**Kick-off: home trainer for a hand paralysed by a stroke**

Our customer is a health brand that sells online to stroke patients and their families. They want a robotic glove that closes and opens the weak hand, with a tabletop drive unit, a glove for the healthy hand that leads the exercise, and a spiked massage ball. The first version is for the right hand, size L.

**Use**
- The patient puts it on with the healthy hand. The weak hand may be limp.
- Finger travel from straight: at least 60° at the knuckle, 80° at the middle joint and 50° at the end joint. The thumb must meet the index finger.
- On this hand the knuckle, middle and end joints follow each other at about 41 and 29 mm on the long fingers, and at 26 mm on the little finger.
- The hand must hold a drinking glass 65 mm across, weighing 0.25 kg.
- A full stroke must be possible in 3 s.
- It must be possible to leave any single finger out.
- With the power off, the hand must come free within 20 s, whatever the software does.

**Size and supply**
- Glove on the hand: 200 g at most. Whole kit: 900 g at most.
- Drive unit: within 130 x 130 x 60 mm, without its leads.
- 2.5 hours of exercise on a charge, from an ordinary 5 V USB-C charger.

**Abuse**
- A 50 N tug on the line between glove and unit.
- A hand leaning with 100 N on the unit, or on whatever sits at the wrist.
- Sweat, and drops of 0.8 m in the shipping carton.
- Plastics that enclose the battery: UL 94 V-0. Battery: UN 38.3.

**Business**
- 20,000 kits a year.
- Shop price about 100 euros, so 35 euros at most to build.
- Returns eat the margin. If one finger fails, we want to repair the glove without remaking it.

Processes and suppliers are open.

# The design

**What the glass and the hand ask for**

1. **Moment at the knuckle.** The glass weighs 0.25 × 9.81 = 2.5 N. With an assumed friction of 0.3 it needs 8.2 N of pressure in all, half of it from the fingers, so 1.0 N each, and half from the thumb. The finger pad is up to 93 mm from the first knuckle axis, so a finger needs about 0.095 N m there. The other finger joints have shorter levers and need less. A thumb that answers all four fingers alone would need 4.1 N × 75 mm = 0.31 N m at its root, so the glass should also rest against the web and the palm.

**Moving a finger without hardware in the palm**

2. **Air, not cords.** A cord 8.5 mm from the joint would need 11 N and, over a finger's 190° of bending, 28 mm of travel. It would need that in both directions, with five geared motors and cords on the palm side, where the glass goes. Air needs one pump and keeps the drive out of the palm. It also gives way when the hand resists.

3. **Rows of bellows on the back of each digit.** The underside is held to the cloth and keeps its length, so pressure arches the row and suction straightens it. Crests of 17 mm, necks of 11.8 mm and a 0.6 mm wall give a mean section of 150 mm², 8.5 mm above the pivot. At 110 kPa that is 16.5 N and 0.14 N m, against the 0.095 needed. Suction of 65 kPa gives 0.08 N m for opening.

4. **Short bellows welded into rows.** A long finger moulded in one piece would have 23 folds to strip off one core, and the different poses would need several such moulds. Four short kinds make up all 33 places. The price is 28 welds that must be airtight. Three folds fill a 7 mm gap. The middle joint of the long fingers gets a five-fold piece in a 12 mm gap, because it bends most. The ranges add up to 35 + 35 = 70° at the knuckle, 90° at the middle joint and 30 + 30 = 60° at the end joint.

5. **Moulded in the relaxed pose.** Each bellows is moulded bent by 2°, 9° or 16°, which is the pose round the glass. The folds' own spring is therefore near zero where the grip counts, and a vented glove rests in an open, relaxed pose. The material is polyether TPU of 75 Shore A, which stands sweat. To leave the core, a neck stretches from 10.6 to 15.8 mm inside, or 49 %.

**A finger that can be repaired**

6. **Seats sewn on, clips snapped over.** Sewing or gluing the bellows to the cloth would turn each leak into a new glove. Instead, low ABS seats are sewn on bare, with room for the needle. Then the row is laid in, and hoops snap over its necks. An inlet block and a tip cap take the row's end thrust, 19 N at 130 kPa. A leaking row is changed by unclipping its blocks.

7. **A glove that is open along the palm.** A closed glove would have to be pulled over a limp hand. Here the 2 mm neoprene body is cut away at the palm, and a wrist band and a palm strap, both 20 mm wide, close it. The strap also holds the inlet blocks down. Stalls of 1.5 mm knit carry most of the seats, and have silicone grip dots printed on their palm sides. Each stall is one sewn tube, drawn in lengths that follow its joints.

**One air line for five digits**

8. **Hand valves at the wrist.** A solenoid valve for each digit would add five valves of 18 g, their drivers, and four more hoses. The cost aim speaks against that. One hose feeds a distributor with five outlets, and a bought three-way stopcock on each line takes its digit out and vents it. All open digits therefore move together.

9. **Pump and stroke.** The rows and the hose hold about 60 mL, and full bending adds about 23 mL. Filling them to 110 kPa takes 60 × 1.1 + 23 × 2.1 = 114 mL of free air. A bought 6 L/min diaphragm pump moves that in 1.1 s at free flow, and more slowly under pressure. It has a pressure and a suction port, and two three-port solenoid valves reverse the line. Strokes are timed; there is no pressure sensor.

10. **Safety without software.** A spring relief valve opens at 110 kPa and passes the pump's whole flow at 130. A 0.2 mm bleed empties the line when the current is off. The power key has its own latch, which cuts pump, valves and controller.

11. **Following the healthy hand.** Bend sensors would copy each finger, but all fingers share one line anyway. A push button in the mirror glove's palm tells open from closed, through a thin lead with a 3.5 mm plug.

**The box on the table**

12. **Height comes from the pump.** Its head and the upright pair of cells are both 37 mm high. With 3.5 mm of squeezed foam above and below they fill the 44 mm between floor and deck. The unit is 54 mm high on its feet.

13. **Housing.** Shell and base are moulded in PC-ABS V0. A smoked polycarbonate top, also V-0, hides the lamps and lets five touch keys work through it, so there are no key openings on the outside. Ribs on the deck stand 0.05 mm under it and carry a leaning hand. Foam and end stops keep the 130 g pump in place.

14. **Hose connection.** An acetal plug latches behind the shell's wall with two arms. Its O-ring seals in an air socket trapped in a fork, so a tug goes into the wall and not into the tubes.

**Making, at 20,000 kits a year**
- Seats, clips, nipples, distributor and manifold: injection-moulded ABS. One collar serves 28 places and one end seat ten, which pays for the moulds.
- Bellows: injection-moulded TPU, high-frequency lap welded.
- Plug and air socket: injection-moulded acetal; the socket is then tapped M5.
- Shell and base: injection-moulded PC-ABS. Dark top and light guide: injection-moulded polycarbonate.
- Glove panels and stalls: cut flat, the stalls' palm sides printed with silicone dots, and sewn; they take their shape on the hand. Straps, tongue and hook patches: die-cut flat.
- Valve clamp: stamped from 1 mm galvanised steel. Foam: cut.
- Bought: pump, solenoid valves, stopcocks, relief valve, bleed, battery pack, tube, connectors, screws and ball.

**Assembly and service**
1. Sew the manifold base to the body and the bare seats to the flat stalls. Close the stalls and sew the glove together.
2. Weld the rows from the tip backward, cement in the nipples and test each row for leaks.
3. Lay the rows into their seats, snap on the blocks and push on the tubes.
4. Lay the distributor with valves and hose in the manifold, and screw on its cover from below.
5. Fit main board, pump with valves, air socket and cells in the unit's base, and plug in the keyed leads.
6. Fit light guide, top and touch board to the shell. Close it with four screws and stick on the feet.
7. Plug in the hose. Glue the button into the mirror glove's palm, sew on its back and plug in its lead.

**Check against the brief**

| Target | Verdict |
|---|---|
| Travel 60/80/50° | To be tested. The rows reach 70/90/60°; cloth and palm leave about nine tenths, an estimate |
| Joints 41 and 29 mm apart, little finger 26 | Met: the middles of the joints' bellows, weighted by their bend, lie 41 and 29 mm apart, and 26 mm on the little finger |
| Thumb meets index finger | To be tested |
| Glass, 0.25 kg | **Missed** by the thumb alone: 0.14 N m against 0.31. Whether web and palm carry the rest is to be tested. The fingers have 0.14 against 0.095, at assumed friction. Thumb and finger stalls therefore have silicone grip dots on their palm sides: with 0.14 N m the thumb presses 1.9 N, which needs a friction of 2.5 / (2 × 1.9) = 0.66, to be tested on a wet glass. Unless dots, web or palm prove to make up the difference, the thumb's root needs wider bellows or a second row |
| Stroke in 3 s | To be tested under pressure |
| Single fingers left out | Met, with five hand valves |
| Free within 20 s | Not shown. The bleed starts at 13 mL/s of free air at most (0.2 L/s per mm² and bar × 0.031 mm² × 2.1 bar). At that rate the 114 mL take 9 s, and longer as the pressure falls. The time has to be worked out, the bleed widened if it comes near 20 s, and both tested, also with a lever left halfway. Two-way stopcocks would keep the air in a finger that is shut off. The three-way ones vent it through 2.3 mm, (2.3 / 0.2)² = 130 times the bleed's area, so in less than a second |
| Putting on with one hand | To be tested |
| Glove 200 g, kit 900 g | Estimated at 170 g and 750 g, to be weighed |
| Unit 130 x 130 x 60 mm | Met: 116 x 116 x 54 mm |
| 2.5 hours | Met on paper, to be tested: cells of 2,600 mAh give 7.4 × 2.6 / 6 = 3.2 h, with the pack used to the full and the pump running four fifths of each cycle. Without pauses, pump, valves and controller take up to 5 + 2 + 0.3 = 7.3 W, which leaves 2.6 h; the loss by ageing is still to be worked out. Cells of 2,000 mAh, the same size, would just miss it: 14.8 Wh / 6 W = 2.47 h |
| USB-C charging | To be tested. From 5 V, the 7.4 V pack needs a step-up charger, and the socket needs its two 5.1 kΩ resistors; both go on the main board |
| 50 N tug | To be tested, also at crimps and seams. Latch faces see 50 / (2 × 7 × 0.7) = 5 MPa, but the pull acts 1.35 mm outside the arms' middle. Without friction it bends them inward by 25 × 1.35 × 14.2² / (2 × 2,800 × 3.4) = 0.36 mm, and they hold by 0.7. Arms of 5 x 1.6 mm would bend by 0.66, so these are 7 x 1.8. They still let go when pinched, with about 21 N: the catch has to move in by 0.7 mm, and there is 1.1 of room |
| 100 N leaning, sweat, carton drop | To be tested |
| V-0 | Met by shell, base and top, provided that the PC-ABS is ordered with V-0 at 1 mm: deck and floor are 2 mm thick, but the boss for the valve clamp, which is cored from below, has a wall of only 1.1 mm. The polycarbonate top closes the key holes in the deck, so it too is moulded in a V-0 grade: one that is V-0 at 1.5 mm, for a wall of 2 mm |
| UN 38.3 | To be shown by the pack's supplier |
| 35 euros | Not costed; parts, moulds and sewing must be priced before release. One pump, one line, hand valves, a single button and shared moulds serve it |
| Repair of one finger | To be tested. The row can be changed by itself, but the hooks have flat catch faces, so the clips' legs must be spread to let go. That calls for a spreading tool, or for sloped catch faces |

Weak spots that are still open:
- The life of the folds is unproven. The customer has to name the number of strokes, and welded rows must be cycled that often.
- The folds' spring takes part of the moment in a full fist. About 0.06 N m is left at the little finger's middle joint, by estimate. If that stops it short of 80°, it needs more folds or thinner ones.
- Suction is weak against a tightly clenched hand. We have to ask the customer how stiff a hand it must open; beyond 0.08 N m it takes wider bellows or a stronger vacuum.

The grip dots and the main board's small parts are specified here, and not drawn in the model that follows.

design.py (build123d, millimetres) builds the pieces and their assembly, and ends with product, the parts list, where each made piece names the folder of its shop programs. Its other words: bodies: what moves as one, the first standing still; joins: how the copies of a body hold; joints: a tree, each at 0 in the pose drawn; stops: copies that meet at the end of a range; cables: drawn only; order: each copy with the way it comes from, and how far; show: about six seconds of the product at work; stands: false if it is held, hung or bolted down; slings: cloth or cord fast to two bodies; yearly: how many are made in a year; spec: the ratings, loads, sizes and flows of such a product; drives: what moves each axis; tools: tool points with their payload. Part 1 of 3:

FILE: design.py
"""Pneumatic hand rehabilitation glove, with its pump unit, mirror glove and training ball."""

import functools
import math

from build123d import *


DRAFT, RIB_DRAFT, LEAD_IN, ROOT_R = 1, 0.5, 0.3, 0.7
ON_BASE = (Align.CENTER, Align.CENTER, Align.MIN)

# ---- Pose. A place is x, y, z, yaw, pitch, roll. The hand's frame has x toward the fingers, y toward the thumb, z out of its back.
HAND_PLACE = (-208, -5, 139, -38, -19, 95)
MIRROR_PLACE = (148, 136, 40.5, -66, -11, -90)
GLASS_AT, BALL_AT = (-145, 19, 113), (-93, -66)
DIGITS = ("index", "middle", "ring", "little", "thumb")
FINGERS = DIGITS[:4]
INLET_PLACE = {"index": (-7, 26.5, -11, 3.5, -12, -17), "middle": (2.5, -1.5, 3.5, -2.5, -11, -9.5), "ring": (-3.5, -27, 6.5, -7, -9, -7), "little": (-7.5, -53, 1, -7, -3, -6), "thumb": (-28, 21, -83.5, 5, 34, -142)}
VALVE_PLACE = {"index": (-44.5, 19, -1, 20, 6, 9), "middle": (-38, -1.5, 7, 5, -9, 15), "ring": (-37, -21.5, 10.5, -6, -16, 19), "little": (-36.5, -44, 9, -23, -3, 3), "thumb": (-62.5, 35.5, -70.5, -30, 30, -97)}
MANIFOLD_PLACE = (-69, -14, -7, 6, -15, -7)

# ---- Bellows chains: seats are sewn to the cloth, a welded row of bellows is laid into them, and a block snaps over each neck
BLOCK_W, BLOCK_H, LEG_T, LEG_TIP, END_WALL, BLOCK_DRAFT = 14, 17.5, 1.2, 1, 1.8, 0.6
SHOULDER_R, INLET_R = 4, 2.5  # collars and caps are round-shouldered hoops; the inlet block is squarer
COLLAR_L, INLET_L, CAP_L, NOSE_DROP, NOSE_TAPER = 6, 13, 13.5, 10, 4
FOOT_SPAN, FOOT_T, FOOT_R = 22, 1.5, 2.5
STITCH_D, STITCH_Y, STITCH_END = 1.2, 9, 1.7  # each foot is sewn on before the block goes on, with 3 of room for the needle beside the bare seat
SEAT_H, SEAT_WALL, STOP_H, STOP_FLANK = 6, 1.4, (3.8, 3.2), 76
CATCH_Z, SNAP, SNAP_RAMP, SNAP_PLAY = 4, 0.6, 30, 0.1  # the hooks of a block's legs, under the ledges of its seat
END_ROOM, BEAD_ROOM, NOSE_ROOM, STEM_NOTCH = (11.7, 16.2), (11.4, 15.6), (9.6, 10.5), (5.6, 12.2)  # width and height inside the end blocks
SLIT_W, SLIT_Z = 1.2, 12  # slits free the legs of the end blocks
AXIS_Z, PIVOT_Z = 9.5, 1
BELLOWS_GRADE = "polyether TPU, 75 Shore A"  # modulus 10 MPa
CREST_D, NECK_D, FOLD_WALL, CREST_R, VALLEY_R = 17, 11.8, 0.6, 0.9, 0.35  # a neck stretches by less than half as the core's crests pass through it
CUFF_L, BEAD_W, BEAD_L, BEAD_R = 4.2, 10.8, 2, 1.5  # each bellows' spigot is welded into the next one's cuff; the closed tip has a square bead
NIPPLE_BORE, NIPPLE_HUB = (7.6, 4), 7  # in its spigot and in its hub
GLUE_GAP = 0.05
SHORT, LONG = 3, 5  # folds
GAP = {SHORT: 7, LONG: 12}  # the cloth between two blocks, which keeps its length
# Each bellows of a chain: its folds, the degrees that it is bent round the glass, and the degrees that it bends from straight.
# The three with 0 lie over bone, between two collars; they have no axis here
MIDDLE_JOINT, END_JOINT = [(LONG, 16, 55), (SHORT, 9, 35)], [(SHORT, 9, 30)] * 2
CHAIN = {
    "index": [*[(SHORT, 2, 35)] * 2, (SHORT, 2, 0), *MIDDLE_JOINT, *END_JOINT],
    "middle": [*[(SHORT, 9, 35)] * 2, (SHORT, 9, 0), *MIDDLE_JOINT, *END_JOINT],
    "ring": [*[(SHORT, 9, 35)] * 2, (SHORT, 9, 0), *MIDDLE_JOINT, *END_JOINT],
    "little": [*[(SHORT, 9, 35)] * 2, *[(SHORT, 9, 45)] * 2, *END_JOINT],
    "thumb": [*[(SHORT, 2, 20)] * 2, (SHORT, 9, 20), (SHORT, 9, 25), *END_JOINT],
}

# ---- Cloth
CLOTH_T, KNIT_T, MIRROR_T = 2, 1.5, 1  # neoprene, foam-backed knit, stretch cloth
# Sections of each stall under a block, counted from the inlet: its side seams (y, z) toward the little finger and toward the thumb, and its depth.
# Up to the third collar, neighbours meet at their seams and close the back of the hand.
STALL_ROWS = {
    "index": {0: (-15, -4, 14, -7, 24), 3: (-16.5, -5, 13, -8, 24), 4: (-16.5, -8, 14, -9, 24), 7: (-15.5, -10, 11, -9, 23)},
    "middle": {0: (-13, -5, 16, -5, 25), 3: (-14, -8, 16.5, -9, 24.5), 4: (-14, -9, 16, -10, 25), 7: (-12.5, -9, 16, -11, 22.5)},
    "ring": {0: (-13, -10, 13, -5, 25), 3: (-13.5, -9, 14.5, -7, 25), 7: (-11.5, -9, 13.5, -9, 23.5)},
    "little": {0: (-10, -7, 12.5, -5, 22), 3: (-10.5, -8, 12, -8, 21), 6: (-10, -8, 10.5, -8, 19)},
    "thumb": {0: (-14, -10, 14, -10, 24), 3: (-14, -10, 14, -10, 24.5), 6: (-12, -10, 12, -10, 24.5)},
}
BACK_FULL, PALM_FULL, SEAM_LEAN, FINGERTIP_L = 1.5, 0.9, 15, 15  # how square back and palm side are; they meet in a ridge at the seams
SLEEVE_START, TIP_START = -5, -3  # the collars, counted from the tip, under which two lengths of a stall meet
BODY_EDGE = {"index": 5, "middle": -5, "ring": 0, "little": 7, "thumb": 33}  # so far ahead of the inlet block, a stall comes out from under the black cloth
LAP, ROOT_DEPTH = 8, {"index": 27, "middle": 33, "ring": 31, "little": 23}
RISE_L, ARCH = 6, 0.025  # from the edge a stall rises to the seats; between two of them it rounds off by so much for each degree
CUFF_X, KNUCKLE_X, EDGE_PITCH = -88, -3, -6
# Sections of the hand at x: (y, z) from the little finger's edge over the back, round the thumb's root and across the palm.
HAND_ROWS = {
    -92: [(-47.5, -30), (-45, -23), (-40, -17), (-34, -13.5), (-27, -12), (-19, -13), (-11.5, -13.5), (-4.5, -15), (1.5, -17.5), (7, -21.5), (10, -27.5), (11, -34.5), (10, -42.5), (8.5, -50), (4.5, -57), (-3.5, -60.5), (-14, -60.5), (-28, -60), (-43, -55), (-48, -41)],
    -85: [(-48, -29.5), (-45.5, -22), (-40, -15), (-34, -11), (-27.5, -10), (-19.5, -11), (-12.5, -11.5), (-5.5, -12.5), (1, -14), (6.5, -18), (11, -24), (13, -32), (12.5, -41.5), (11, -50.5), (6.5, -59), (-2, -63), (-13.5, -62.5), (-28, -61), (-43.5, -55), (-48.5, -40.5)],
    -69: [(-50, -26.5), (-47, -17.5), (-41, -9.5), (-34, -6), (-27, -6), (-18.5, -6.5), (-9.5, -7.5), (-2.5, -8), (4, -11.5), (10, -16.5), (15, -23.5), (18, -34), (18, -45), (15.5, -55), (9.5, -64), (0.5, -67.5), (-11, -67), (-27, -64), (-44, -54), (-50.5, -38.5)],
    -47: [(-54, -21), (-50, -8.5), (-42, -3), (-33.5, -1), (-23.5, -0.5), (-14, -1.5), (-2, -3.5), (6.5, -7), (13, -13), (19.5, -18.5), (23, -28), (23.5, -41), (23, -55), (22.5, -65.5), (15.5, -73), (7, -78), (-5, -76), (-22.5, -68), (-42, -53.5), (-53, -35.5)],
    -23: [(-62, -15), (-59, -1.5), (-44, -0.5), (-34.5, 3.5), (-18.5, 2), (-10, 1), (4, -3), (12, -8.5), (22.5, -13), (32, -17), (36.5, -26), (33.5, -43.5), (29, -63), (29.5, -78.5), (22.5, -86), (13, -94), (0.5, -89.5), (-15.5, -73.5), (-39, -53), (-57, -32)],
    -2: [(-67, -12), (-62.5, 1.5), (-45, 0), (-37, 7.5), (-19, 5.5), (-9, 4), (7, 1), (15, -5), (26, -10), (37.5, -14), (42.5, -25), (41.5, -44.5), (34, -67), (31, -90), (24, -98.5), (13, -107), (2, -99), (-14, -78), (-38, -52), (-60, -30)],
    13: [(-68.5, -13), (-64, 1), (-46, 0), (-38, 9), (-20, 7.5), (-10, 7), (7, 4), (16, -3), (27, -7), (39, -11), (45, -23.5), (44, -43), (34.5, -68), (32, -96), (24.5, -107), (14, -114), (2, -104), (-14, -79), (-38, -52), (-61.5, -30.5)],
    20: [(-69.5, -14), (-64.5, -0.5), (-46.5, -0.5), (-38.5, 9), (-20.5, 7.5), (-11, 8), (7, 5), (16.5, -2.5), (27.5, -6), (39, -10), (45.5, -22.5), (44.5, -42), (34.5, -68), (32, -98.5), (24.5, -110), (14.5, -116), (2, -106.5), (-14, -80), (-38, -52), (-62, -31)],
}
# The body is open along the palm from cuff to knuckles, so the hand is laid in. Depths are toward the palm, which faces this roll.
PALM_ROLL, PALM_DEPTH, THUMB_SEAM = -45, 56, 62
# The web goes on flush from the body's edge, rolls down to what the hand holds, and runs out into the side seams of index finger and thumb.
# Its rim lies in the plane of the index finger's side. Rows at z: x and height above the rim of its nose, and of its crown.
WEB_ROLL, WEB_Y, WEB_END, WEB_SKIRT, WEB_FULL = -20, 42.5, -79, 11, 0.9
WEB_ROWS = {4: (30, -7, -8, -4), -2: (36, -5, -8, 0), -8: (34, -3, 2, 5.5), -16: (28, 0, 7, 9.5), -26: (20, 4, 6, 12.5), -38: (11, 6, 2, 12.5), -50: (6.5, 7.5, -1, 12.5), -61: (7, 8, -2, 14.5), -71: (11.5, 10, 0, 17.5), -79: (16, 8, -0.5, 19), -85: (21, 9, 2, 19.5)}
# Band, strap and tongue are cut flat: their place, width and course, as straights and bends (angle, radius) in turn.
# Band and strap are soft on the skin. Each ends in a hook patch, which lies on loop cloth, and a bare round tip to pull.
BAND_PLACE, BAND_W, BAND = (-68, 6, -72, -96, -5, -14), 20, [25, (17, 48), 2, (78, 29), 12]  # under the wrist
# The palm strap holds the inlet blocks down: it runs from the web across the palm, just behind the knuckles, onto a tongue on the little finger's side.
STRAP_PLACE, STRAP_W, STRAP = (-10.5, -44, -41.5, 72, 7, -65), 20, [79]
TONGUE_AT, TONGUE = 54, [67, (95, 12), 22]
HOOK_T, HOOK_EDGE, PULL_TIP, BAND_HOOK_L, STRAP_HOOK_L, TIP_R, PATCH_R = 1, 1, 5, 19, 30, 7, 3
# Sections of the fist in the mirror glove, from the wrist over the knuckles: tilt, how far the fingers are parted, and x, y, z and radius of each finger's ray.
FIST_ROWS = [
    (0, 0, [(-11, -7, 0, 18.5), (-11, -1.5, 0, 19.5), (-11, 4, 0, 19.5), (-11, 9.5, 0, 18.5)]),
    (0, 0, [(4, -7, 0, 19.5), (4, -1, 0, 20.5), (4, 5.5, 0, 20.5), (4, 12, 0, 19.5)]),
    (0, 0, [(20, -9, 0.5, 20), (20, 0, 0.5, 21.5), (20, 10, 0, 21), (20, 19.5, -1.5, 19.5)]),
    (0, 0, [(37, -15.5, 2.5, 17), (38, -1, 4, 17.5), (38, 14, 3, 17.5), (38, 29.5, -1, 17.5)]),
    (5, 0.05, [(52, -20, 4, 14), (56, -2, 7, 15), (56, 17.5, 5, 14.5), (55, 37, -1, 14.5)]),
    (20, 0.25, [(64, -22.5, 3, 13), (70, -3, 7, 13.5), (71, 19, 5, 13), (70, 41, -1.5, 12.5)]),
    (42, 0.5, [(73.5, -23.5, -2, 13), (81, -3, 2, 13.5), (83, 19, 1, 13), (82.5, 43.5, -5, 12)]),
    (56, 0.8, [(81, -24.5, -13, 11.5), (90, -5, -10, 11.5), (91, 18, -11, 11.5), (89, 43, -14, 10.5)]),
    (62, 1, [(88, -25.5, -24, 11), (98, -6.5, -23, 11.5), (99, 17, -23.5, 11.5), (93, 40, -25, 10)]),
    (72, 1, [(94.5, -26.5, -36, 10.5), (105.5, -7.5, -36, 11.5), (106, 16.5, -36, 11.5), (95, 38, -36, 10)]),
    (90, 1, [(101, -27, -49, 10.5), (112, -8, -49, 11.5), (113, 16.5, -49, 11.5), (98, 37.5, -49, 10)]),
]
VALLEY = [(0.2, 0.08), (0.38, 0.32), (0.5, 0.6), (0.62, 0.32), (0.8, 0.08)]  # part of the way from one finger to the next, and how far the cloth dips there
FORK_GAP, FORK_ROW, OPEN_ROW = 0.8, -3, -2  # the stalls are parted from the one row to the other
# Sections of its thumb at z: (x, y) from the web over the knuckle and round the ball.
THUMB_ROWS = {
    10: [(57, -18), (46, -23), (31, -23), (19, -19), (13, -10), (18, 0), (35, 0), (49, -9)],
    2: [(61, -22), (48, -31), (31, -33.5), (16, -27), (8, -13), (14, 5), (36, 4), (53, -10)],
    -6: [(58, -24), (49, -35), (29, -38.5), (13.5, -32), (5, -15), (12, 8), (35, 6), (53, -11)],
    -14: [(55, -25), (48.5, -36), (30, -40), (14.5, -33), (5, -16), (12, 7), (35, 4), (50.5, -13)],
    -22: [(57, -26), (51.5, -36), (36, -39.5), (21, -33), (11, -17), (17, 1), (37, -2), (53, -15)],
    -29: [(61, -26), (56, -35.5), (44, -39), (31.5, -34), (24, -22), (29.5, -9.5), (44, -9.5), (56.5, -16.5)],
    -36: [(64.5, -26), (60.5, -34.5), (51, -38), (41.5, -34.5), (37, -26), (41.5, -17), (51, -13.5), (60.5, -17)],
    -43: [(68, -26), (64.5, -34), (55.5, -37.5), (47, -34), (43, -26), (47, -18), (55.5, -14.5), (64.5, -17.5)],
}
MIRROR_CUFF, MIRROR_SEAM, MIRROR_CUT = -2, 0, -36  # back and palm are sewn together round the sides and over the knuckles
BUTTON_D, BUTTON_H, BUTTON_PLACE = 14, 4, (52, 10, -8.4, 0, -16, -6)
LEAD_TACKS = [(0, 17, -12.5), (24, 15, -16.5)]  # where the sensor lead is sewn down inside the palm
HANK_AT, HANK_R, HANK_TURNS = (82, 98), 33, 5  # the lead is 1.3 m long; what is spare lies coiled behind the unit

# ---- Air lines
TUBE_D, HOSE_D, TUBE_BORE, AIR_D = 7, 6, 4, 2.3
BARB_D, BARB_TIP, STEM_D, BARB_L, TUBE_GRIP = 5, 4, 4.6, 6, 4  # tube of 70 Shore A grips the stem with 330 kPa
BARB_PITCH, BARB_BACK = 2, 0.3
FERRULE_D, FERRULE_L, CRIMP = 7, 6, 0.1
COCK_D, COCK_LOW, COCK_HIGH, COCK_PLUG_D = 9.5, -5.5, 6, 6
COCK_VENT_D = 2.8  # shut, a valve vents its digit; the vent is wide enough to open before the line is quite shut
LEVER_L, LEVER_W, LEVER_H, HUB_D, LEVER_TURN, LUG_ARC = 23, 4.2, 4.4, 11, 90, 30
THUMB_LOOP = [(-105, 12, -14), (-113.5, 27, -28), (-101, 44, -44)]
LEVER_SET = {"index": 15, "middle": 15, "ring": 0, "little": 0, "thumb": 0}
HOSE_BEND, HOSE_LEAD, HOSE_DROP = 30, 26, (-229, 160)
HOSE_LIE = [(-195, 222), (25, 338), (92, 280), (45, 228), (-55, 270), (-88, 198), (24, 172)]  # on the table behind the arm

# ---- Wrist manifold
COVER_W, COVER_L, COVER_H, COVER_EDGE, COVER_WALL = 36, 81, 16, 1, 1.8
GABLE, GABLE_R, COVER_R = 7, 10, 5  # each end is two flats that meet in a blunt point
TRAY_H, TRAY_STEP, TRAY_WALL = 12, 1.5, (2.1, 2.8)  # the base is a tray whose ends step out from under the cover; its side and end walls
PLATE_T, NOTCH_W, NOTCH_FLANK, BOSS_SOCKET = 2, 8.4, 87, 1
RAIL_D, RAIL_BORE, RAIL_L, RAIL_Z, OUTLET_PITCH = 8, 5, 60, 8, 17
OUTLET_Y = {finger: (1.5 - k) * OUTLET_PITCH for k, finger in enumerate(FINGERS)}
STOPPER_T, STOPPER_L, STOPPER_GAP = 1.4, 2.5, 0.6  # its head stands clear of the gate on the distributor's end
COVER_SCREWS, COVER_SEAT_Z, COVER_BOSS_Z = [(-8.5, -32), (8.5, 32)], 2.2, 3.6  # in the ends, which overhang the wrist
PLATE_STITCHES = (20, 8, 2, 4)  # pitch and count along x and y

# ---- Screws for plastics: clearance hole, pilot hole, boss
SMALL_SCREW, SMALL_CLEAR, SMALL_PILOT, SMALL_BOSS = (2.2, 6.5, 4.2, 1.8), 2.5, 1.75, 4.6
TIP_ROOM = 0.8
CASE_SCREW, CASE_CLEAR, CASE_PILOT, CASE_BOSS = (2.9, 9.5, 5.5, 2.4), 3.2, 2.3, 6

# ---- Pump unit
UNIT, UNIT_R, WALL = 115, 24, 2.2
UNDER_Z, FLOOR_Z, DECK_Z, SHELL_TOP, LENS_TOP = 2, 4, 48, 50, 54
LENS_T, LENS_R, BASE_EDGE = 2, 3.8, 1.5
RIB_T, LIP_T, LIP_H, FIT = 1.4, 1.4, 2.5, 0.25
TOWER_XY, TOWER_D, TOWER_BORE, TOWER_TOP, TOWER_TAPER, FLOOR_ROOT = 44, 11.6, 7.8, 36, 0.35, 1
SHELL_GATE_X, GATE_POCKET = 29, (13, 0.6)  # base and shell have a pocket under the gate of the piece above
PAD_D, PAD_H = 10, 3  # rubber feet
VENT_AT, VENT_L, VENT_W, VENT_PITCH, VENTS = (-41, -15), 14, 2, 5, 5
CELLS, CELLS_Y, FENCE_H, ROOM = (68, 19, 37), -43.5, 12, 1  # two 18650 cells in a sleeve
CUSHION, CUSHION_R = (28, 15, 5), 2  # squeezed to 3.5
MID_Z = (FLOOR_Z + DECK_Z) / 2
PUMP_Y, MOTOR_D, MOTOR_X, HEAD, HEAD_X = -15, 28, (-32, 6), (32, 30, 37), 24.5
SLEEVE_D, SLEEVE_X, SADDLE_X, SQUEEZE = 34, (-28, 2), (-22, -4), 0.8
PORT_X, PORT_Z = (12.5, 31.5), 12.5  # pressure, suction
END_STOP_H, GUSSET_L, GUSSET_H = 14, 9, 10  # the ribs that box in the pump's head; the outer one runs from tower to tower
FLOOR_RIB, FLOOR_RIB_X, FLOOR_RIB_Y = (109, 4), (-22, 4), (-32.7, 2.7)
SOLENOID_Y, SOLENOID_HEAD, COIL, VENT_PIPE = 20, (13, 6, 13), (13, 18, 15), (3, 4)
CRADLE_Y, CRADLE_H, CLAMP, CLAMP_R, CLAMP_Y = (28, 37), 7, (32, 8, 1), 2, 32
VALVE_PAD, PAD_GAP, CLAMP_PILOT_L = (11, 8, 3), 2, 7  # squeezed to the gap
RISER_R = 9  # bend of the tubes from the solenoid valves to the air socket
RISER_D, RISER_BORE, RISER_GAP = 7.5, 3.5, 1  # they are thick-walled vacuum tube, which takes that bend without a kink, and end so far from the barbs' roots
SOCKET_MOUTH, SOCKET_D, SOCKET_BORE, SOCKET_DEPTH = 52.2, 11.5, 8.4, 7.2
CROSS_D, CROSS_X, CROSS_BORE, RELIEF_BOSS = 8, (-18, 13), 4.2, (10, 5)  # the air socket's cross tube
FORK_Y, FORK_W, FORK_T, FORK_GRIP, FLANGE, FLANGE_T = 47.5, 11, 2, 2.5, 13, 1.5
PLUG_PLAY, SEAL, GRIP_D, GRIP_L = 0.2, (5, 2), 9, 20  # the O-ring is greased, and squeezed by 14 %
ARM_W, ARM_T, ARM_Y, ARM_ROOT, CATCH = 7, 1.8, 7.4, 3, 0.8  # the plug's two latch arms; pinched, they let go
PLUG_HOLE, PLUG_HOLE_R, PLUG_CHAMFER = (15, 10), 2, 0.8
RELIEF, RELIEF_THREAD, SILENCER, BLEED = (10, 15), (5, 0.8, 4), (7, 7), (3, 3, 0.2)  # M5 thread; the bleed's diameter, length and bore
BOARD_T, BOARD_R, MAIN_Z, MAIN_X, MAIN_Y, MAIN_NOTCH = 1.6, 1.5, 12, (-53, 5), (5, 54.8), (-37, 37)
MAIN_SCREWS = [(-49, 9), (1, 9), (-17, 49), (-40, 33)]
USB_X, USB, USB_HOLE = -28, (8.94, 6.8, 3.2), (13.2, 7.4, 1.5)  # USB Type-C receptacle
JACK_X, JACK, JACK_NOSE, JACK_HOLE = -6, (6, 14.5, 5), (5, 2.5), 8.2  # 3.5 mm jack
CHARGE_LAMP_X, CHARGE_LAMP_HOLE = -17, 2
JACK_PEG_D, JACK_PEGS = 1.7, (6, 13)  # behind the board's edge
PH_PITCH, PH_W, PH_H, PH_PLUG_H = 2, 4.5, 6, 8  # JST PH
# Sockets on the main board: pins, x, y, turn.
HEADERS = {"battery": (3, -49, 18.5, 90), "pump": (2, -40.5, 9, 0), "link": (6, -27, 9, 0), "pressure": (2, 1, 24.5, 90), "suction": (2, 1, 17, 90)}
KEYS, KEY_PITCH, KEY_Y = 5, 16.5, 32
SPRING_D, KEY_HOLE = 9, 11
TOUCH, TOUCH_Y, TOUCH_Z, TOUCH_HEADER = (78, 39), 22.5, 41.4, (6, -8, 14, 0)
LAMPS, LAMP_PITCH, LAMP_Y = 11, 5, 5.5  # nine levels and two modes, which shine through the lens
PIPE_W, PIPE_GAP, WELL_W, WELL_GAP = 3, 1.3, 3.3, 0.9  # each has a light pipe up to the lens, in a well of its own; the gaps are above the board
SPINE_Y, SPINE_W, BRIDGE = -5, 2.5, 1.2  # thin bridges tie the pipes to a spine on the deck
TOUCH_SCREWS = [(-35, 21), (35, 21), (-8.25, 38.6), (8.25, 38.6)]
PIN_D, PIN_L, JACK_GRIP = 3.5, 14, (7, 18)  # 3.5 mm phone plug
WIRE_D, LINK_WIRE_D, LEAD_D = 1.2, 1, 2.5
WORK_KPA, RELIEF_KPA, STROKE_S, PACK_VOLTS = 110, 130, 1, 7.4  # the relief valve opens at the first, and passes the pump's whole flow at the second

# ---- Ball and glass
BALL_D, SPIKE_H, SPIKE_D, SPIKE_TIP, SPIKE_RINGS, BALL_WALL = 52, 5, 4.6, 1.6, 13, 2
GLASS_D, GLASS_H, GLASS_WALL, GLASS_FOOT, GLASS_LIFT = 65, 140, 2.5, 9, 110


def place(x, y, z, yaw=0, pitch=0, roll=0):
    return Pos(x, y, z) * Rot(Z=yaw) * Rot(Y=pitch) * Rot(X=roll)


def point(at, x=0, y=0, z=0):
    return (at * Pos(x, y, z)).position


def way(at, x=0, y=0, z=0):
    return point(at, x, y, z) - point(at)


HAND, MIRROR, MANIFOLD = place(*HAND_PLACE), place(*MIRROR_PLACE), place(*MANIFOLD_PLACE)
BODY, WEB = place(0, 0, 0, 0, EDGE_PITCH, PALM_ROLL), place(0, 0, 0, 0, EDGE_PITCH, WEB_ROLL)  # in the hand's frame


# ---------------------------------------------------------------- bellows chains
def block_lengths(digit):
    return [INLET_L, *[COLLAR_L] * (len(CHAIN[digit]) - 1), CAP_L]


def to_pivot(digit, k):
    """From the middle of block k's sole to the axis ahead of it."""
    return Pos((block_lengths(digit)[k] + GAP[CHAIN[digit][k][0]]) / 2, 0, PIVOT_Z)


@functools.cache
def blocks(digit):
    """The places of inlet block, collars and tip cap on the hand. They lie in one plane, and bend about their own y."""
    out = [place(*INLET_PLACE[digit])]
    for k, (folds, curl, _) in enumerate(CHAIN[digit]):
        out.append(out[-1] * to_pivot(digit, k) * Rot(Y=curl) * Pos((GAP[folds] + block_lengths(digit)[k + 1]) / 2, 0, -PIVOT_Z))
    return out


def bellows_place(digit, k):
    """On the axis, at its first valley, which lies just inside the front face of block k."""
    return blocks(digit)[k] * Pos(block_lengths(digit)[k] / 2 - VALLEY_R, 0, AXIS_Z)


def fold_places(folds, curl):
    """Valleys and crests in turn, between two blocks that stand at that angle."""
    radius = (GAP[folds] / 2 + VALLEY_R) / math.tan(math.radians(curl / 2)) + AXIS_Z - PIVOT_Z
    return [Pos(0, 0, -radius) * Rot(Y=curl * k / (2 * folds)) * Pos(0, 0, radius) for k in range(2 * folds + 1)]


def fold_body(places, inset):
    """A run of folds, outside or, inset by its wall, inside: round valleys and crests, and flanks between them."""
    step, rise = (point(places[1]) - point(places[0])).length, (CREST_D - NECK_D) / 2 - CREST_R - VALLEY_R
    flank = math.degrees(math.atan2(rise, step) + math.asin((CREST_R + VALLEY_R) / math.hypot(rise, step)))
    faces, rims = [], []
    for k, at in enumerate(places):
        if k % 2:
            arc = CenterArc((0, CREST_D / 2 - CREST_R), CREST_R - inset, 90 + flank, -2 * flank)
        else:
            back, ahead = flank * (k > 0), flank * (k < len(places) - 1)
            arc = CenterArc((0, NECK_D / 2 + VALLEY_R), VALLEY_R + inset, 270 - back, back + ahead)
        faces.append(at * Face.revolve(arc.edge(), 360, Axis.X))
        rims += [at * Edge.make_circle(end.Y, Plane.YZ.offset(end.X)) for end in arc.vertices().sort_by(Axis.X)]
    faces += [Face.make_surface_from_curves(a, b) for a, b in zip(rims[1::2], rims[2::2])]
    return Solid(Shell([Face(Wire(rims[0])), *faces, Face(Wire(rims[-1]))])).fix()


# A bellows is moulded just as it sits, bent as on a relaxed hand. It has no preload: with the air off, the glove rests in this pose.
BELLOWS = {"Root": CHAIN["index"][0][:2], "Short": END_JOINT[0][:2], "Long": MIDDLE_JOINT[0][:2], "Tip": END_JOINT[-1][:2]}
CUFF_BORE, SPIGOT_BORE, NECK_L = NECK_D - 2 * FOLD_WALL, NECK_D - 4 * FOLD_WALL, COLLAR_L - 2 * VALLEY_R


def front_end(at, *corners):
    """What follows a bellows' last valley, turned from its corners."""
    with BuildPart() as part:
        with BuildSketch(Plane(at)):
            Polygon((corners[-1][0], 0), *corners[::-1], (0, 0), align=None)
        revolve(axis=Axis(point(at), way(at, 1)))
    return part.part


def bead_plan():
    """A square whose corners catch behind an end block's arch and its seat's horns. Top and bottom have draft."""
    half, lean = BEAD_W / 2, BEAD_W / 2 * math.tan(math.radians(DRAFT))
    with BuildSketch() as plan:
        Polygon((0, -half), (half, lean - half), (half, half - lean), (0, half), (-half, half - lean), (-half, lean - half), align=None)
        fillet(plan.vertices().filter_by(lambda v: abs(v.X) > 1), BEAD_R)
    return plan.sketch.face()


def bellows_room(kind):
    """The inside, which one core forms; it leaves through the cuff."""
    places = fold_places(*BELLOWS[kind])
    reach = NECK_L + (VALLEY_R + BEAD_L / 2) * (kind == "Tip")
    folds, front = fold_body(places, FOLD_WALL), front_end(places[-1], (0, CUFF_BORE / 2), (FOLD_WALL, SPIGOT_BORE / 2), (reach, SPIGOT_BORE / 2))
    with BuildPart() as part:
        with BuildSketch(Plane.YZ):
            Circle(CUFF_BORE / 2)
        extrude(amount=-CUFF_L)
        add([folds, front])
    return part.part


def make_bellows(kind):
    """A cuff, a run of folds, and a spigot for the next cuff; the last of a chain ends in a closed neck with a bead."""
    places, step, bead = fold_places(*BELLOWS[kind]), NECK_L - CUFF_L - SNAP_PLAY, NECK_L + VALLEY_R + LEAD_IN
    spigot = [(step - FOLD_WALL, NECK_D / 2), (step, CUFF_BORE / 2), (NECK_L, CUFF_BORE / 2)]
    folds, room = fold_body(places, 0), bellows_room(kind)
    front = front_end(places[-1], (0, NECK_D / 2), *([(bead, NECK_D / 2)] if kind == "Tip" else spigot))
    with BuildPart() as part:
        with BuildSketch(Plane.YZ):
            Circle(NECK_D / 2)
        extrude(amount=-CUFF_L)
        add([folds, front])
        if kind == "Tip":
            extrude(places[-1] * Plane.YZ.offset(bead).location * bead_plan(), amount=BEAD_L)
        add(room, mode=Mode.SUBTRACT)
    return part.part


# Seats and blocks are built round the neck that they hold: its middle is x = 0, and the end of the chain lies toward +x.
SEAT_W, LEG_Z = BLOCK_W - 2 * (LEG_TIP + SNAP_PLAY), FOOT_T + SNAP_PLAY
NECK_END, ROOM_END = COLLAR_L / 2, INLET_L - COLLAR_L / 2 - END_WALL


def neck_place(digit, k):
    k %= len(CHAIN[digit]) + 1
    return blocks(digit)[k] * Rot(Z=0 if k else 180) * Pos((COLLAR_L - block_lengths(digit)[k]) / 2, 0, 0)


def drawn_in(x):
    """The draft at x from the parting."""
    return abs(x) * math.tan(math.radians(BLOCK_DRAFT))


def stitch_holes(length):
    """Two in each foot of a collar's seat, three in each foot of an end seat."""
    first, last = STITCH_END - NECK_END, length - NECK_END - STITCH_END
    return [(x, y) for x in ((first, (first + last) / 2, last) if length > COLLAR_L else (first, last)) for y in (-STITCH_Y, STITCH_Y)]


def foot_section(x, inset):
    with BuildSketch(Plane.YZ.offset(x)) as section:
        with Locations((0, FOOT_T / 2)):
            Rectangle(FOOT_SPAN + 1, FOOT_T - 2 * inset)
    return section.sketch.face()


def seat_section(x, inset):
    """A cradle for the neck, with a ledge on each side."""
    with BuildSketch(Plane.YZ.offset(x)) as section:
        side, waist = SEAT_W / 2 - inset, SEAT_W / 2 - SNAP - SNAP_PLAY - inset
        Polygon((0, FOOT_T / 2), (waist, FOOT_T / 2), (waist, CATCH_Z + inset), (side, CATCH_Z + inset), (side, SEAT_H - inset), (0, SEAT_H - inset), align=None)
        mirror(about=Plane.YZ)
        with Locations((0, AXIS_Z)):
            Circle(NECK_D / 2 + inset, mode=Mode.SUBTRACT)
        fillet(section.vertices().group_by(Axis.Y)[-1], LEAD_IN)
    return section.sketch.face()


def seat_window(x, inset):
    """The channel between the cradle's two horns."""
    with BuildSketch(Plane.YZ.offset(x)) as section:
        with Locations((0, (LEG_Z + AXIS_Z) / 2)):
            RectangleRounded(SEAT_W - 2 * (SNAP + SNAP_PLAY + SEAT_WALL - inset), AXIS_Z - LEG_Z + 2 * inset, ROOT_R)
    return section.sketch.face()


def seat(length, parting):
    end, stop = length - NECK_END, NECK_END + 2 * SNAP_PLAY
    soles, cradle, window = ([section(x, drawn_in(x - parting)) for x in sorted({-NECK_END, parting, last})] for section, last in ((foot_section, end), (seat_section, NECK_END), (seat_window, end)))
    with BuildPart() as part:
        loft(soles, ruled=True)
        with BuildSketch() as feet:
            Polygon(*[(x, side * (FOOT_SPAN / 2 - 2 * drawn_in(x - parting))) for side in (-1, 1) for x in (-NECK_END - 0.1, parting, end + 0.1)[::-side]], align=None)
            fillet(feet.vertices().filter_by(lambda v: abs(v.X) > 1), FOOT_R)
        extrude(amount=SEAT_H, both=True, mode=Mode.INTERSECT)
        loft(cradle, ruled=True)
        if length > COLLAR_L:  # two stops between the block's hooks and its end wall take the bellows' push and pull
            with BuildSketch(Plane.XY.offset(FOOT_T / 2)):
                with Locations((NECK_END, 0)):
                    Trapezoid(SEAT_W, ROOM_END - stop, STOP_FLANK, rotation=-90, align=(Align.CENTER, Align.MIN))
            extrude(amount=STOP_H[0] - FOOT_T / 2)
            with BuildSketch(Plane.XZ):
                Polygon((NECK_END, STOP_H[0]), (ROOM_END, STOP_H[1]), (ROOM_END, STOP_H[0]), align=None)
            extrude(amount=SEAT_W, both=True, mode=Mode.SUBTRACT)
        loft(window, ruled=True, mode=Mode.SUBTRACT)
        with Locations(*stitch_holes(length)):
            Cylinder(STITCH_D / 2, SEAT_H, mode=Mode.SUBTRACT)
    return part.part


def make_collar_seat():
    return seat(COLLAR_L, 0)


def make_end_seat():
    return seat(INLET_L, NECK_END)


def block_section(x, shoulder, nose=0):
    """A block with round shoulders; nose, 0 to 1, draws it in."""
    inset = drawn_in(x)
    with BuildSketch(Plane.YZ.offset(x)) as section:
        with Locations((0, LEG_Z + inset)):
            Rectangle(BLOCK_W - 2 * inset - nose * NOSE_TAPER, BLOCK_H - LEG_Z - 2 * inset - nose * NOSE_DROP, align=(Align.CENTER, Align.MIN))
        fillet(section.vertices().group_by(Axis.Y)[-1], shoulder)
    return section.sketch.face()


def hoop_room(x, inset):
    """What makes a hoop of a block: it leaves two legs with hooks, and an arch that pinches the neck. Its floor leans, so that the mould shuts off there."""
    side, hook, floor = BLOCK_W / 2 - LEG_T + inset, SEAT_W / 2 - SNAP + inset, FOOT_T - 6 * inset
    ramp = LEG_Z + (SNAP + SNAP_PLAY + LEAD_IN) / math.tan(math.radians(SNAP_RAMP))
    with BuildSketch(Plane.YZ.offset(x)) as section:
        with BuildLine():
            leg = [(side + LEAD_IN, floor), (hook, ramp), (hook, CATCH_Z - inset), (side + LEG_T - LEG_TIP, CATCH_Z - inset), (side, AXIS_Z)]
            Polyline(*[(-y, z) for y, z in leg[::-1]], *leg)
            CenterArc((0, AXIS_Z), side, 0, 180)
        make_face()
    return section.sketch.face()


def block(end, shoulder, *rooms):
    """From the near end of its neck to x = end."""
    sections = [block_section(x, shoulder) for x in (-NECK_END, 0, end)]
    with BuildPart() as part:
        loft(sections, ruled=True)
        for room in rooms:
            add(room, mode=Mode.SUBTRACT)
    return part.part


def hoop_core():
    """An end block's hoop is cored from its open side only."""
    return Solid.make_loft([hoop_room(x, drawn_in(x - NECK_END - LEAD_IN)).outer_wire() for x in (-NECK_END, NECK_END + LEAD_IN)], ruled=True)


def end_room(shoulder, *rows):
    """The hollow of an end block beyond its legs, open below, through rows of x, width and height; and the slits."""
    lean = BLOCK_H * math.tan(math.radians(BLOCK_DRAFT))
    with BuildPart() as part:
        for x, wide, high in rows:
            with BuildSketch(Plane.YZ.offset(x)) as section:
                Trapezoid(wide, high, 90 - BLOCK_DRAFT, align=(Align.CENTER, Align.MIN))
                fillet(section.vertices().group_by(Axis.Y)[-1], shoulder - LEG_T)
        loft(ruled=True)
        with BuildSketch(Plane.XZ) as slit:
            with Locations((NECK_END, 0)):
                Trapezoid(SLIT_W, SLIT_Z, 90 - BLOCK_DRAFT, align=Align.MIN)
            fillet(slit.vertices().group_by(Axis.Y)[-1], LEAD_IN)
        extrude(amount=BLOCK_W / 2 + 1, both=True)
        with BuildSketch(Plane.XZ):
            Polygon((NECK_END, 0), (ROOM_END, 0), (ROOM_END - lean, BLOCK_H), (NECK_END + lean, BLOCK_H), align=None)
        extrude(amount=BLOCK_W, both=True, mode=Mode.INTERSECT)
    return part.part


def barb(length=BARB_L):
    """A stem along +x with two barbs, for tube of 4 mm bore."""
    teeth = [corner for k in (1, 2) for corner in ((length - k * BARB_PITCH, BARB_D / 2), (length - k * BARB_PITCH - BARB_BACK, STEM_D / 2))]
    with BuildPart() as part:
        with BuildSketch():
            Polygon((0, 0), (length, 0), (length, BARB_TIP / 2), *teeth, (0, STEM_D / 2), align=None)
        revolve(axis=Axis.X)
    return part.part


def make_collar():
    return block(NECK_END, SHOULDER_R, Solid.make_loft([hoop_room(x, drawn_in(x)).outer_wire() for x in (-NECK_END, 0, NECK_END)], ruled=True))


def inlet_room():
    """For the nipple's flange, with a notch for its stem."""
    room = end_room(INLET_R, *[(x, *END_ROOM) for x in (NECK_END, ROOM_END)])
    with BuildPart() as part:
        add(room)
        with BuildSketch(Plane.YZ.offset(ROOM_END - 1)) as notch:
            Trapezoid(*STEM_NOTCH, 90 - DRAFT, align=(Align.CENTER, Align.MIN))
            fillet(notch.vertices().group_by(Axis.Y)[-1], STEM_D / 2)
        extrude(amount=END_WALL + 2)
    return part.part


def make_inlet_block():
    return block(INLET_L - NECK_END, INLET_R, hoop_core(), inlet_room())


def cap_room():
    """For the bead on the bellows' tip."""
    return end_room(SHOULDER_R, (NECK_END, *END_ROOM), (NECK_END + LEAD_IN + BEAD_L, *BEAD_ROOM), (ROOM_END, *NOSE_ROOM))


def make_tip_cap():
    brow = CAP_L / 2 - NECK_END
    rear, core, room = block(brow, SHOULDER_R), hoop_core(), cap_room()
    nose = [block_section(brow + CAP_L / 2 * k / 4, SHOULDER_R, (k / 4) ** 2) for k in range(5)]
    with BuildPart() as part:
        add(rear)
        loft(nose)
        add(core, mode=Mode.SUBTRACT)
        add(room, mode=Mode.SUBTRACT)
    return part.part


NIPPLE_X, FLANGE_X = (-NECK_L / 2, INLET_L - NECK_END + BARB_L), NECK_END + LEAD_IN


def nipple_bores():
    mouth, floor = Pos(NIPPLE_X[0], 0, 0) * Rot(Z=180), ROOM_END - END_WALL
    spigot = bore(mouth, NIPPLE_BORE[0], FLANGE_X + LEAD_IN - NIPPLE_X[0]).fuse(bore(mouth, NIPPLE_BORE[1], floor - NIPPLE_X[0]))
    return [spigot, bore(Pos(NIPPLE_X[1], 0, 0), AIR_D, NIPPLE_X[1] - floor)]


def make_inlet_nipple():
    """A spigot that is cemented into the first cuff, a square flange and a hub that the inlet block shuts in, and the barb for the tube."""
    hub, r = ROOM_END - LEAD_IN, (CUFF_BORE - GLUE_GAP) / 2
    stem, bores = barb(NIPPLE_X[1] - hub), nipple_bores()
    with BuildPart() as part:
        with BuildSketch():
            Polygon((NIPPLE_X[0], 0), (NIPPLE_X[0], r - LEAD_IN), (NIPPLE_X[0] + LEAD_IN, r), (FLANGE_X, r), (FLANGE_X, NIPPLE_HUB / 2), (hub, NIPPLE_HUB / 2), (hub, 0), align=None)
        revolve(axis=Axis.X)
        extrude(Plane.YZ.offset(FLANGE_X) * bead_plan(), amount=BEAD_L)
        with Locations((hub, 0, 0)):
            add(stem)
        add(bores, mode=Mode.SUBTRACT)
    return part.part


# ---------------------------------------------------------------- cloth
ALL = (-200, 200)


def cloth(last, thick, x=ALL, y=ALL, z=ALL):
    """A panel on its last, between cutting planes. last(0) is the outside, last(-thick) the last itself."""
    outside, inside = last(0), last(-thick)
    with BuildPart() as part:
        with Locations((x[0], y[0], z[0])):
            Box(x[1] - x[0], y[1] - y[0], z[1] - z[0], align=Align.MIN)
        add(outside, mode=Mode.INTERSECT)
        add(inside, mode=Mode.SUBTRACT)
    return part.part


def girth(spots):
    return Wire(Edge.make_spline(spots, periodic=True, parameters=list(range(len(spots) + 1))))


def halves(spots):
    """A girth in two halves, back and palm."""
    count = len(spots) // 2
    return Wire([Edge.make_spline(half, parameters=list(range(count + 1))) for half in (spots[:count + 1], spots[count:] + spots[:1])])


def grown(rows, grow, around, along, ring=girth):
    """A loft through rows of points, made larger all round by grow; its ends stay in their planes."""
    skins, rings = Solid.make_loft([ring(row) for row in rows]).faces().filter_by(GeomType.BSPLINE), []
    for v in range(along + 1):
        spots, normals = ([read(skin, u / around, v / along) for skin in skins for u in range(around)] for read in (Face.position_at, Face.normal_at))
        if v in (0, along):
            axis = Face(ring(rows[-bool(v)])).normal_at()
            normals = [normal - axis * normal.dot(axis) for normal in normals]
        rings.append(ring([spot + normal * grow for spot, normal in zip(spots, normals)]))
    return Solid.make_loft(rings)


@functools.cache
def hand_last(grow):
    return BODY.inverse() * grown([[(x, y, z) for y, z in row] for x, row in HAND_ROWS.items()], grow, 80, 10)


def make_glove_body():
    return cloth(hand_last, CLOTH_T, (CUFF_X, KNUCKLE_X), (ALL[0], THUMB_SEAM), (-PALM_DEPTH, ALL[1]))


def make_thumb_panel():
    """The gusset under the thumb's first three blocks."""
    return cloth(hand_last, CLOTH_T, (CUFF_X, KNUCKLE_X), (THUMB_SEAM, ALL[1]))


def quarter(start, corner, end, full, count, grow=0):
    """Points along a rounded corner, anticlockwise and short of its end; full is 0.7 for an ellipse, and more for a squarer one."""
    line = Edge.make_bezier(start, corner, end, weights=[1, full, 1])
    return [line @ (k / count) + (line % (k / count)).cross(Vector(0, 0, grow)) for k in range(count)]


def web_section(z, reach, waist, crown, high):
    """A cushion with a round nose; its rear and its underside are only the last's."""
    rear, low = KNUCKLE_X - 3 * LAP, -WEB_SKIRT
    nose, top, tail, bottom = (reach, waist), (crown, high), (rear, waist), (KNUCKLE_X - LAP, low)
    corners = [(bottom, (reach, low), nose), (nose, (reach, high), top), (top, (rear, high), tail), (tail, (rear, low), bottom)]
    return [spot + Vector(0, WEB_Y, z) for turn in corners for spot in quarter(*turn, WEB_FULL, 8)]


@functools.cache
def web_last(grow):
    return grown([web_section(z, *row) for z, row in WEB_ROWS.items()], grow, 48, 18)


def make_thumb_web():
    return cloth(web_last, KNIT_T, (KNUCKLE_X, ALL[1]), (WEB_Y, ALL[1]), (WEB_END, ALL[1]))


def stall_row(digit, k):
    """The section under block k, between the two nearest rows."""
    rows = STALL_ROWS[digit]
    a, b = max(n for n in rows if n <= k), min(n for n in rows if n >= k)
    return [p + (q - p) * (k - a) / max(b - a, 1) for p, q in zip(rows[a], rows[b])]


def stall_section(at, row, grow, part=1):
    """A crowned back for the seats and a round palm side, from seam to seam; part shrinks them toward the fingertip."""
    y0, z0, y1, z1, depth = row
    middle, lean, count = Vector((y0 + y1) / 2, (z0 + z1) / 2), math.tan(math.radians(SEAM_LEAN)), 6
    left, right, back, palm = (middle + (Vector(spot) - middle) * part for spot in ((y0 - grow, z0), (y1 + grow, z1), (0, grow), (middle.X, -depth - grow)))
    sides = []
    for start, crown, end, full in ((right, back, left, BACK_FULL), (left, palm, right, PALM_FULL)):
        first, second = Vector(start.X - lean * (crown.Y - start.Y), crown.Y), Vector(end.X + lean * (crown.Y - end.Y), crown.Y)
        sides.append(Edge.make_spline([*quarter(start, first, crown, full, count), *quarter(crown, second, end, full, count), end], parameters=list(range(2 * count + 1))))
    return at * Plane.YZ.location * Wire(sides)


def stall_places(digit):
    """The places of a chain's blocks in the frame of its stall, which is that of the collar between the two cuts."""
    return [blocks(digit)[SLEEVE_START + 1].inverse() * at for at in blocks(digit)]


@functools.cache
def stall_last(digit, grow):
    """A whole digit: its tail lies under the black cloth, and it rises to the seats and tapers to a round tip."""
    places, edge, count = stall_places(digit), BODY_EDGE[digit], len(CHAIN[digit])
    stations = [(places[0] * Pos(-k * LAP, 0, 0), 0) for k in (4, 3, 2, 1, 0)]
    for k, (_, bent, _) in enumerate(CHAIN[digit]):
        stations += [(places[k] * to_pivot(digit, k) * Rot(Y=bent / 2) * Pos(0, 0, -PIVOT_Z - bent * ARCH), k + 0.5), (places[k + 1], k + 1)]
    sections = []
    for at, k in stations:
        sunk = CLOTH_T * (1 - math.tanh((point(places[0].inverse() * at).X - edge - RISE_L) / (RISE_L / 2))) / 2
        sections.append(stall_section(at * Pos(0, 0, -sunk), stall_row(digit, k), grow))
    for a in map(math.radians, (20, 38, 54, 66, 76, 84)):
        sections.append(stall_section(places[-1] * Pos((FINGERTIP_L + grow) * math.sin(a), 0, 0), stall_row(digit, count), grow, math.cos(a)))
    return Solid.make_loft(sections)


# A stall is one sewn tube from the body to the fingertip, a back and a palm side with no cut or seam across them.
# It is drawn in lengths that meet flush under two collars, so that each follows its own joint
def make_stall(digit, length):
    places, last = stall_places(digit), functools.partial(stall_last, digit)
    tail = point(places[0], BODY_EDGE[digit] - LAP, 0, -CLOTH_T).X
    first, second = (point(places[k]).X for k in (SLEEVE_START, TIP_START))
    if length == "root":
        return cloth(last, KNIT_T, (tail, first), z=(-ROOT_DEPTH[digit], ALL[1]))
    return cloth(last, KNIT_T, (second, ALL[1]) if length == "tip" else (tail if digit == "thumb" else first, second))

def strip(course, wide, thick, corner):
    """Cut flat with round corners, along +x from its end, and curled upward at each bend."""
    at, middle = Pos(0, 0, thick / 2), []
    for leg in course:
        if isinstance(leg, tuple):
            angle, radius = leg[0], leg[1] + thick / 2
            steps = [at * Pos(0, 0, radius) * Rot(Y=-angle * part) * Pos(0, 0, -radius) for part in (0, 0.5, 1)]
            middle.append(Edge.make_three_point_arc(*map(point, steps)))
        else:
            steps = [at, at * Pos(leg, 0, 0)]
            middle.append(Edge.make_line(*map(point, steps)))
        at = steps[-1]
    tips = [point(end, y=side * wide / 2) for end in (Pos(0, 0, thick / 2), at) for side in (-1, 1)]
    with BuildPart() as part:
        with BuildSketch(Plane.YZ):
            Rectangle(wide, thick, align=(Align.CENTER, Align.MIN))
        sweep(path=Wire(middle))
        fillet([min(part.edges(), key=lambda edge: (edge.center() - tip).length) for tip in tips], corner)
    return part.part


STRIPS = {
    "Wrist band": (BAND, BAND_W, CLOTH_T, TIP_R), "Band hook patch": ([BAND_HOOK_L], BAND_W - 2 * HOOK_EDGE, HOOK_T, PATCH_R),
    "Palm strap": (STRAP, STRAP_W, KNIT_T, TIP_R), "Strap hook patch": ([STRAP_HOOK_L], STRAP_W - 2 * HOOK_EDGE, HOOK_T, PATCH_R),
    "Palm tongue": (TONGUE, STRAP_W, CLOTH_T, TIP_R),
}


def make_strip(name):
    return strip(*STRIPS[name])


def fist_section(tilt, parted, rays):
    """From the index finger's side over the backs of the four rays, round the little finger and back across the palm."""
    spots, turns = [], (10, 29, 57, 90, 123, 151, 170)
    for side, row in ((1, rays), (-1, rays[::-1])):
        up, centres = way(Rot(Y=tilt), z=side), [Vector(ray[:3]) for ray in row]

        def square_to(a, b):
            across = (centres[min(b, len(row) - 1)] - centres[max(a, 0)]).normalized()
            return (up - across * up.dot(across) * parted).normalized()

        for k, (*_, r) in enumerate(row):
            top = square_to(k - 1, k + 1)
            spots.append(centres[k] + top * r)
            for part, dip in VALLEY * (k < len(row) - 1):
                spots.append(centres[k] + (centres[k + 1] - centres[k]) * part + square_to(k, k + 1) * (r + (row[k + 1][3] - r) * part) * (1 - dip * parted))
        out = top.cross(way(Rot(Y=tilt), 1))
        spots += [centres[-1] + (top * math.cos(a) + out * math.sin(a)) * r for a in map(math.radians, turns)]
    return spots[-4:] + spots[:-4]


def fourchette(k):
    """The plane between finger k and the next, from their fork along them."""
    (a, b), (c, d) = ([Vector(ray[:3]) for ray in FIST_ROWS[row][2][k:k + 2]] for row in (FORK_ROW, OPEN_ROW))
    return Plane((a + b) / 2, x_dir=c + d - a - b, z_dir=(c + d - a - b).cross(b + d - a - c))


@functools.cache
def mirror_last(grow):
    """A loose fist. Slots part the fingers, and take the fourchettes."""
    fist, thumb = grown([fist_section(*row) for row in FIST_ROWS], grow, 52, 20, halves), grown([[(x, y, z) for x, y in row] for z, row in THUMB_ROWS.items()], grow, 32, 12)
    with BuildPart() as part:
        add(fist)
        add(thumb)
        for k in range(len(FINGERS) - 1):
            with BuildSketch(fourchette(k)):
                SlotCenterPoint((-MIRROR_CUT, 0), (0, 0), FORK_GAP - 2 * grow)
            extrude(amount=-MIRROR_CUT / 3, both=True, mode=Mode.SUBTRACT)
    return part.part


def make_mirror_glove_back():
    return cloth(mirror_last, MIRROR_T, (MIRROR_CUFF, ALL[1]), z=(MIRROR_SEAM, ALL[1]))


def make_mirror_glove_palm():
    return cloth(mirror_last, MIRROR_T, (MIRROR_CUFF, ALL[1]), z=(MIRROR_CUT, MIRROR_SEAM))


def make_palm_button():
    with BuildPart() as part:
        Cylinder(BUTTON_D / 2, BUTTON_H, align=ON_BASE)
        fillet(part.edges().filter_by(GeomType.CIRCLE), 1.5)
    return part.part


# ---------------------------------------------------------------- hand valves and wrist manifold
def lug_sector(start, arc, play=0):
    with BuildSketch(Plane.XY.offset(COCK_HIGH)) as sketch:
        Circle(COCK_D / 2 - 0.2 + play)
        Circle(COCK_PLUG_D / 2 + 0.4 - play, mode=Mode.SUBTRACT)
        Polygon((0, 0), *[Vector(COCK_D, 0).rotate(Axis.Z, start + arc * k / 4) for k in range(5)], align=None, mode=Mode.INTERSECT)
    return sketch.sketch


def make_valve_body():
    lug, stem = lug_sector(90, LUG_ARC), barb(BARB_L + 1)
    with BuildPart() as part:
        with Locations((0, 0, COCK_LOW)):
            Cylinder(COCK_D / 2, COCK_HIGH - COCK_LOW, align=ON_BASE)
        fillet(part.edges().sort_by(Axis.Z)[0], 1)
        extrude(lug, amount=1.4)
        with PolarLocations(COCK_D / 2 - 1, 2):
            add(stem)
        with Locations((0, 0, COCK_LOW + 1.5)):
            Cylinder(COCK_PLUG_D / 2, 2 * COCK_HIGH, align=ON_BASE, mode=Mode.SUBTRACT)
        with Locations((0, COCK_D / 2, 0)):
            Cylinder(COCK_VENT_D / 2, COCK_D, rotation=(90, 0, 0), mode=Mode.SUBTRACT)
        Cylinder(AIR_D / 2, LEVER_L, rotation=(0, 90, 0), mode=Mode.SUBTRACT)
    return part.part


def make_valve_lever():
    track = lug_sector(90 - LEVER_TURN, LEVER_TURN + LUG_ARC, 0.15)
    with BuildPart() as part:
        with BuildSketch(Plane.XY.offset(COCK_HIGH)) as plan:
            Circle(HUB_D / 2)
            SlotOverall(LEVER_L, LEVER_W)
            fillet(plan.vertices().filter_by_position(Axis.X, -HUB_D / 2, HUB_D / 2), 3)
        extrude(amount=LEVER_H)
        fillet(part.edges().group_by(Axis.Z)[-1], 0.8)
        with Locations((0, 0, COCK_HIGH + LEVER_H)):
            Hole(COCK_PLUG_D / 2 - 0.5, 1)
        extrude(track, amount=1.6, mode=Mode.SUBTRACT)
        with Locations((0, 0, COCK_LOW + 1.6)):
            Cylinder(COCK_PLUG_D / 2, COCK_HIGH - COCK_LOW, align=ON_BASE)
        with Locations((0, -COCK_PLUG_D / 2, 0)):  # this side bore meets the digit's port when the valve is shut
            Cylinder(COCK_VENT_D / 2, COCK_PLUG_D, rotation=(90, 0, 0), mode=Mode.SUBTRACT)
        Cylinder(AIR_D / 2, LEVER_L, rotation=(0, 90, 0), mode=Mode.SUBTRACT)
    return part.part


def manifold_plan(z, side=0, end=0):
    """A bar with gabled ends, set in by so much at its sides and at its ends."""
    half, tip = COVER_W / 2 - side, COVER_L / 2 - end
    eave = tip - GABLE * half / (COVER_W / 2)
    with BuildSketch(Plane.XY.offset(z)) as sketch:
        Polygon((0, -tip), (half, -eave), (half, eave), (0, tip), (-half, eave), (-half, -eave), align=None)
        fillet(sketch.vertices().filter_by(lambda v: abs(v.X) > 1), COVER_R - side)
        fillet(sketch.vertices().filter_by(lambda v: abs(v.X) < 1), GABLE_R - side)
    return sketch.sketch


def rail_ports():
    """Four finger outlets forward; the thumb's outlet and the hose's inlet toward the forearm."""
    forward = {finger: Pos(RAIL_D / 2, y, RAIL_Z) for finger, y in OUTLET_Y.items()}
    return forward | {name: Pos(-RAIL_D / 2, OUTLET_Y[beside], RAIL_Z) * Rot(Z=180) for name, beside in (("thumb", "index"), ("hose", "little"))}


def make_manifold_cover():
    outside, inside, ceiling = manifold_plan(TRAY_H), manifold_plan(TRAY_H, COVER_WALL, COVER_WALL), COVER_H - COVER_WALL
    with BuildPart() as part:
        extrude(outside, amount=COVER_H - TRAY_H, taper=DRAFT)
        fillet(part.edges().group_by(Axis.Z)[-1], COVER_EDGE)
        extrude(inside, amount=ceiling - TRAY_H, taper=DRAFT, mode=Mode.SUBTRACT)
        fillet(part.edges(Select.LAST).group_by(Axis.Z)[-1], ROOT_R)
        with BuildSketch(Plane.XY.offset(ceiling)):
            with GridLocations(0, 2 * OUTLET_PITCH, 1, 2):
                Rectangle(RAIL_D, RIB_T)
        extrude(amount=RAIL_Z + RAIL_D / 2 - ceiling, taper=DRAFT)
        with BuildSketch(Plane.XY.offset(ceiling)):
            with Locations(*COVER_SCREWS):
                Circle(SMALL_BOSS / 2)
        extrude(amount=COVER_BOSS_Z - ceiling, taper=RIB_DRAFT)
        with BuildSketch(Plane.XY.offset(COVER_BOSS_Z)):
            with Locations(*COVER_SCREWS):
                Circle(SMALL_PILOT / 2)
        extrude(amount=ceiling - COVER_BOSS_Z, taper=RIB_DRAFT, mode=Mode.SUBTRACT)
    return part.part
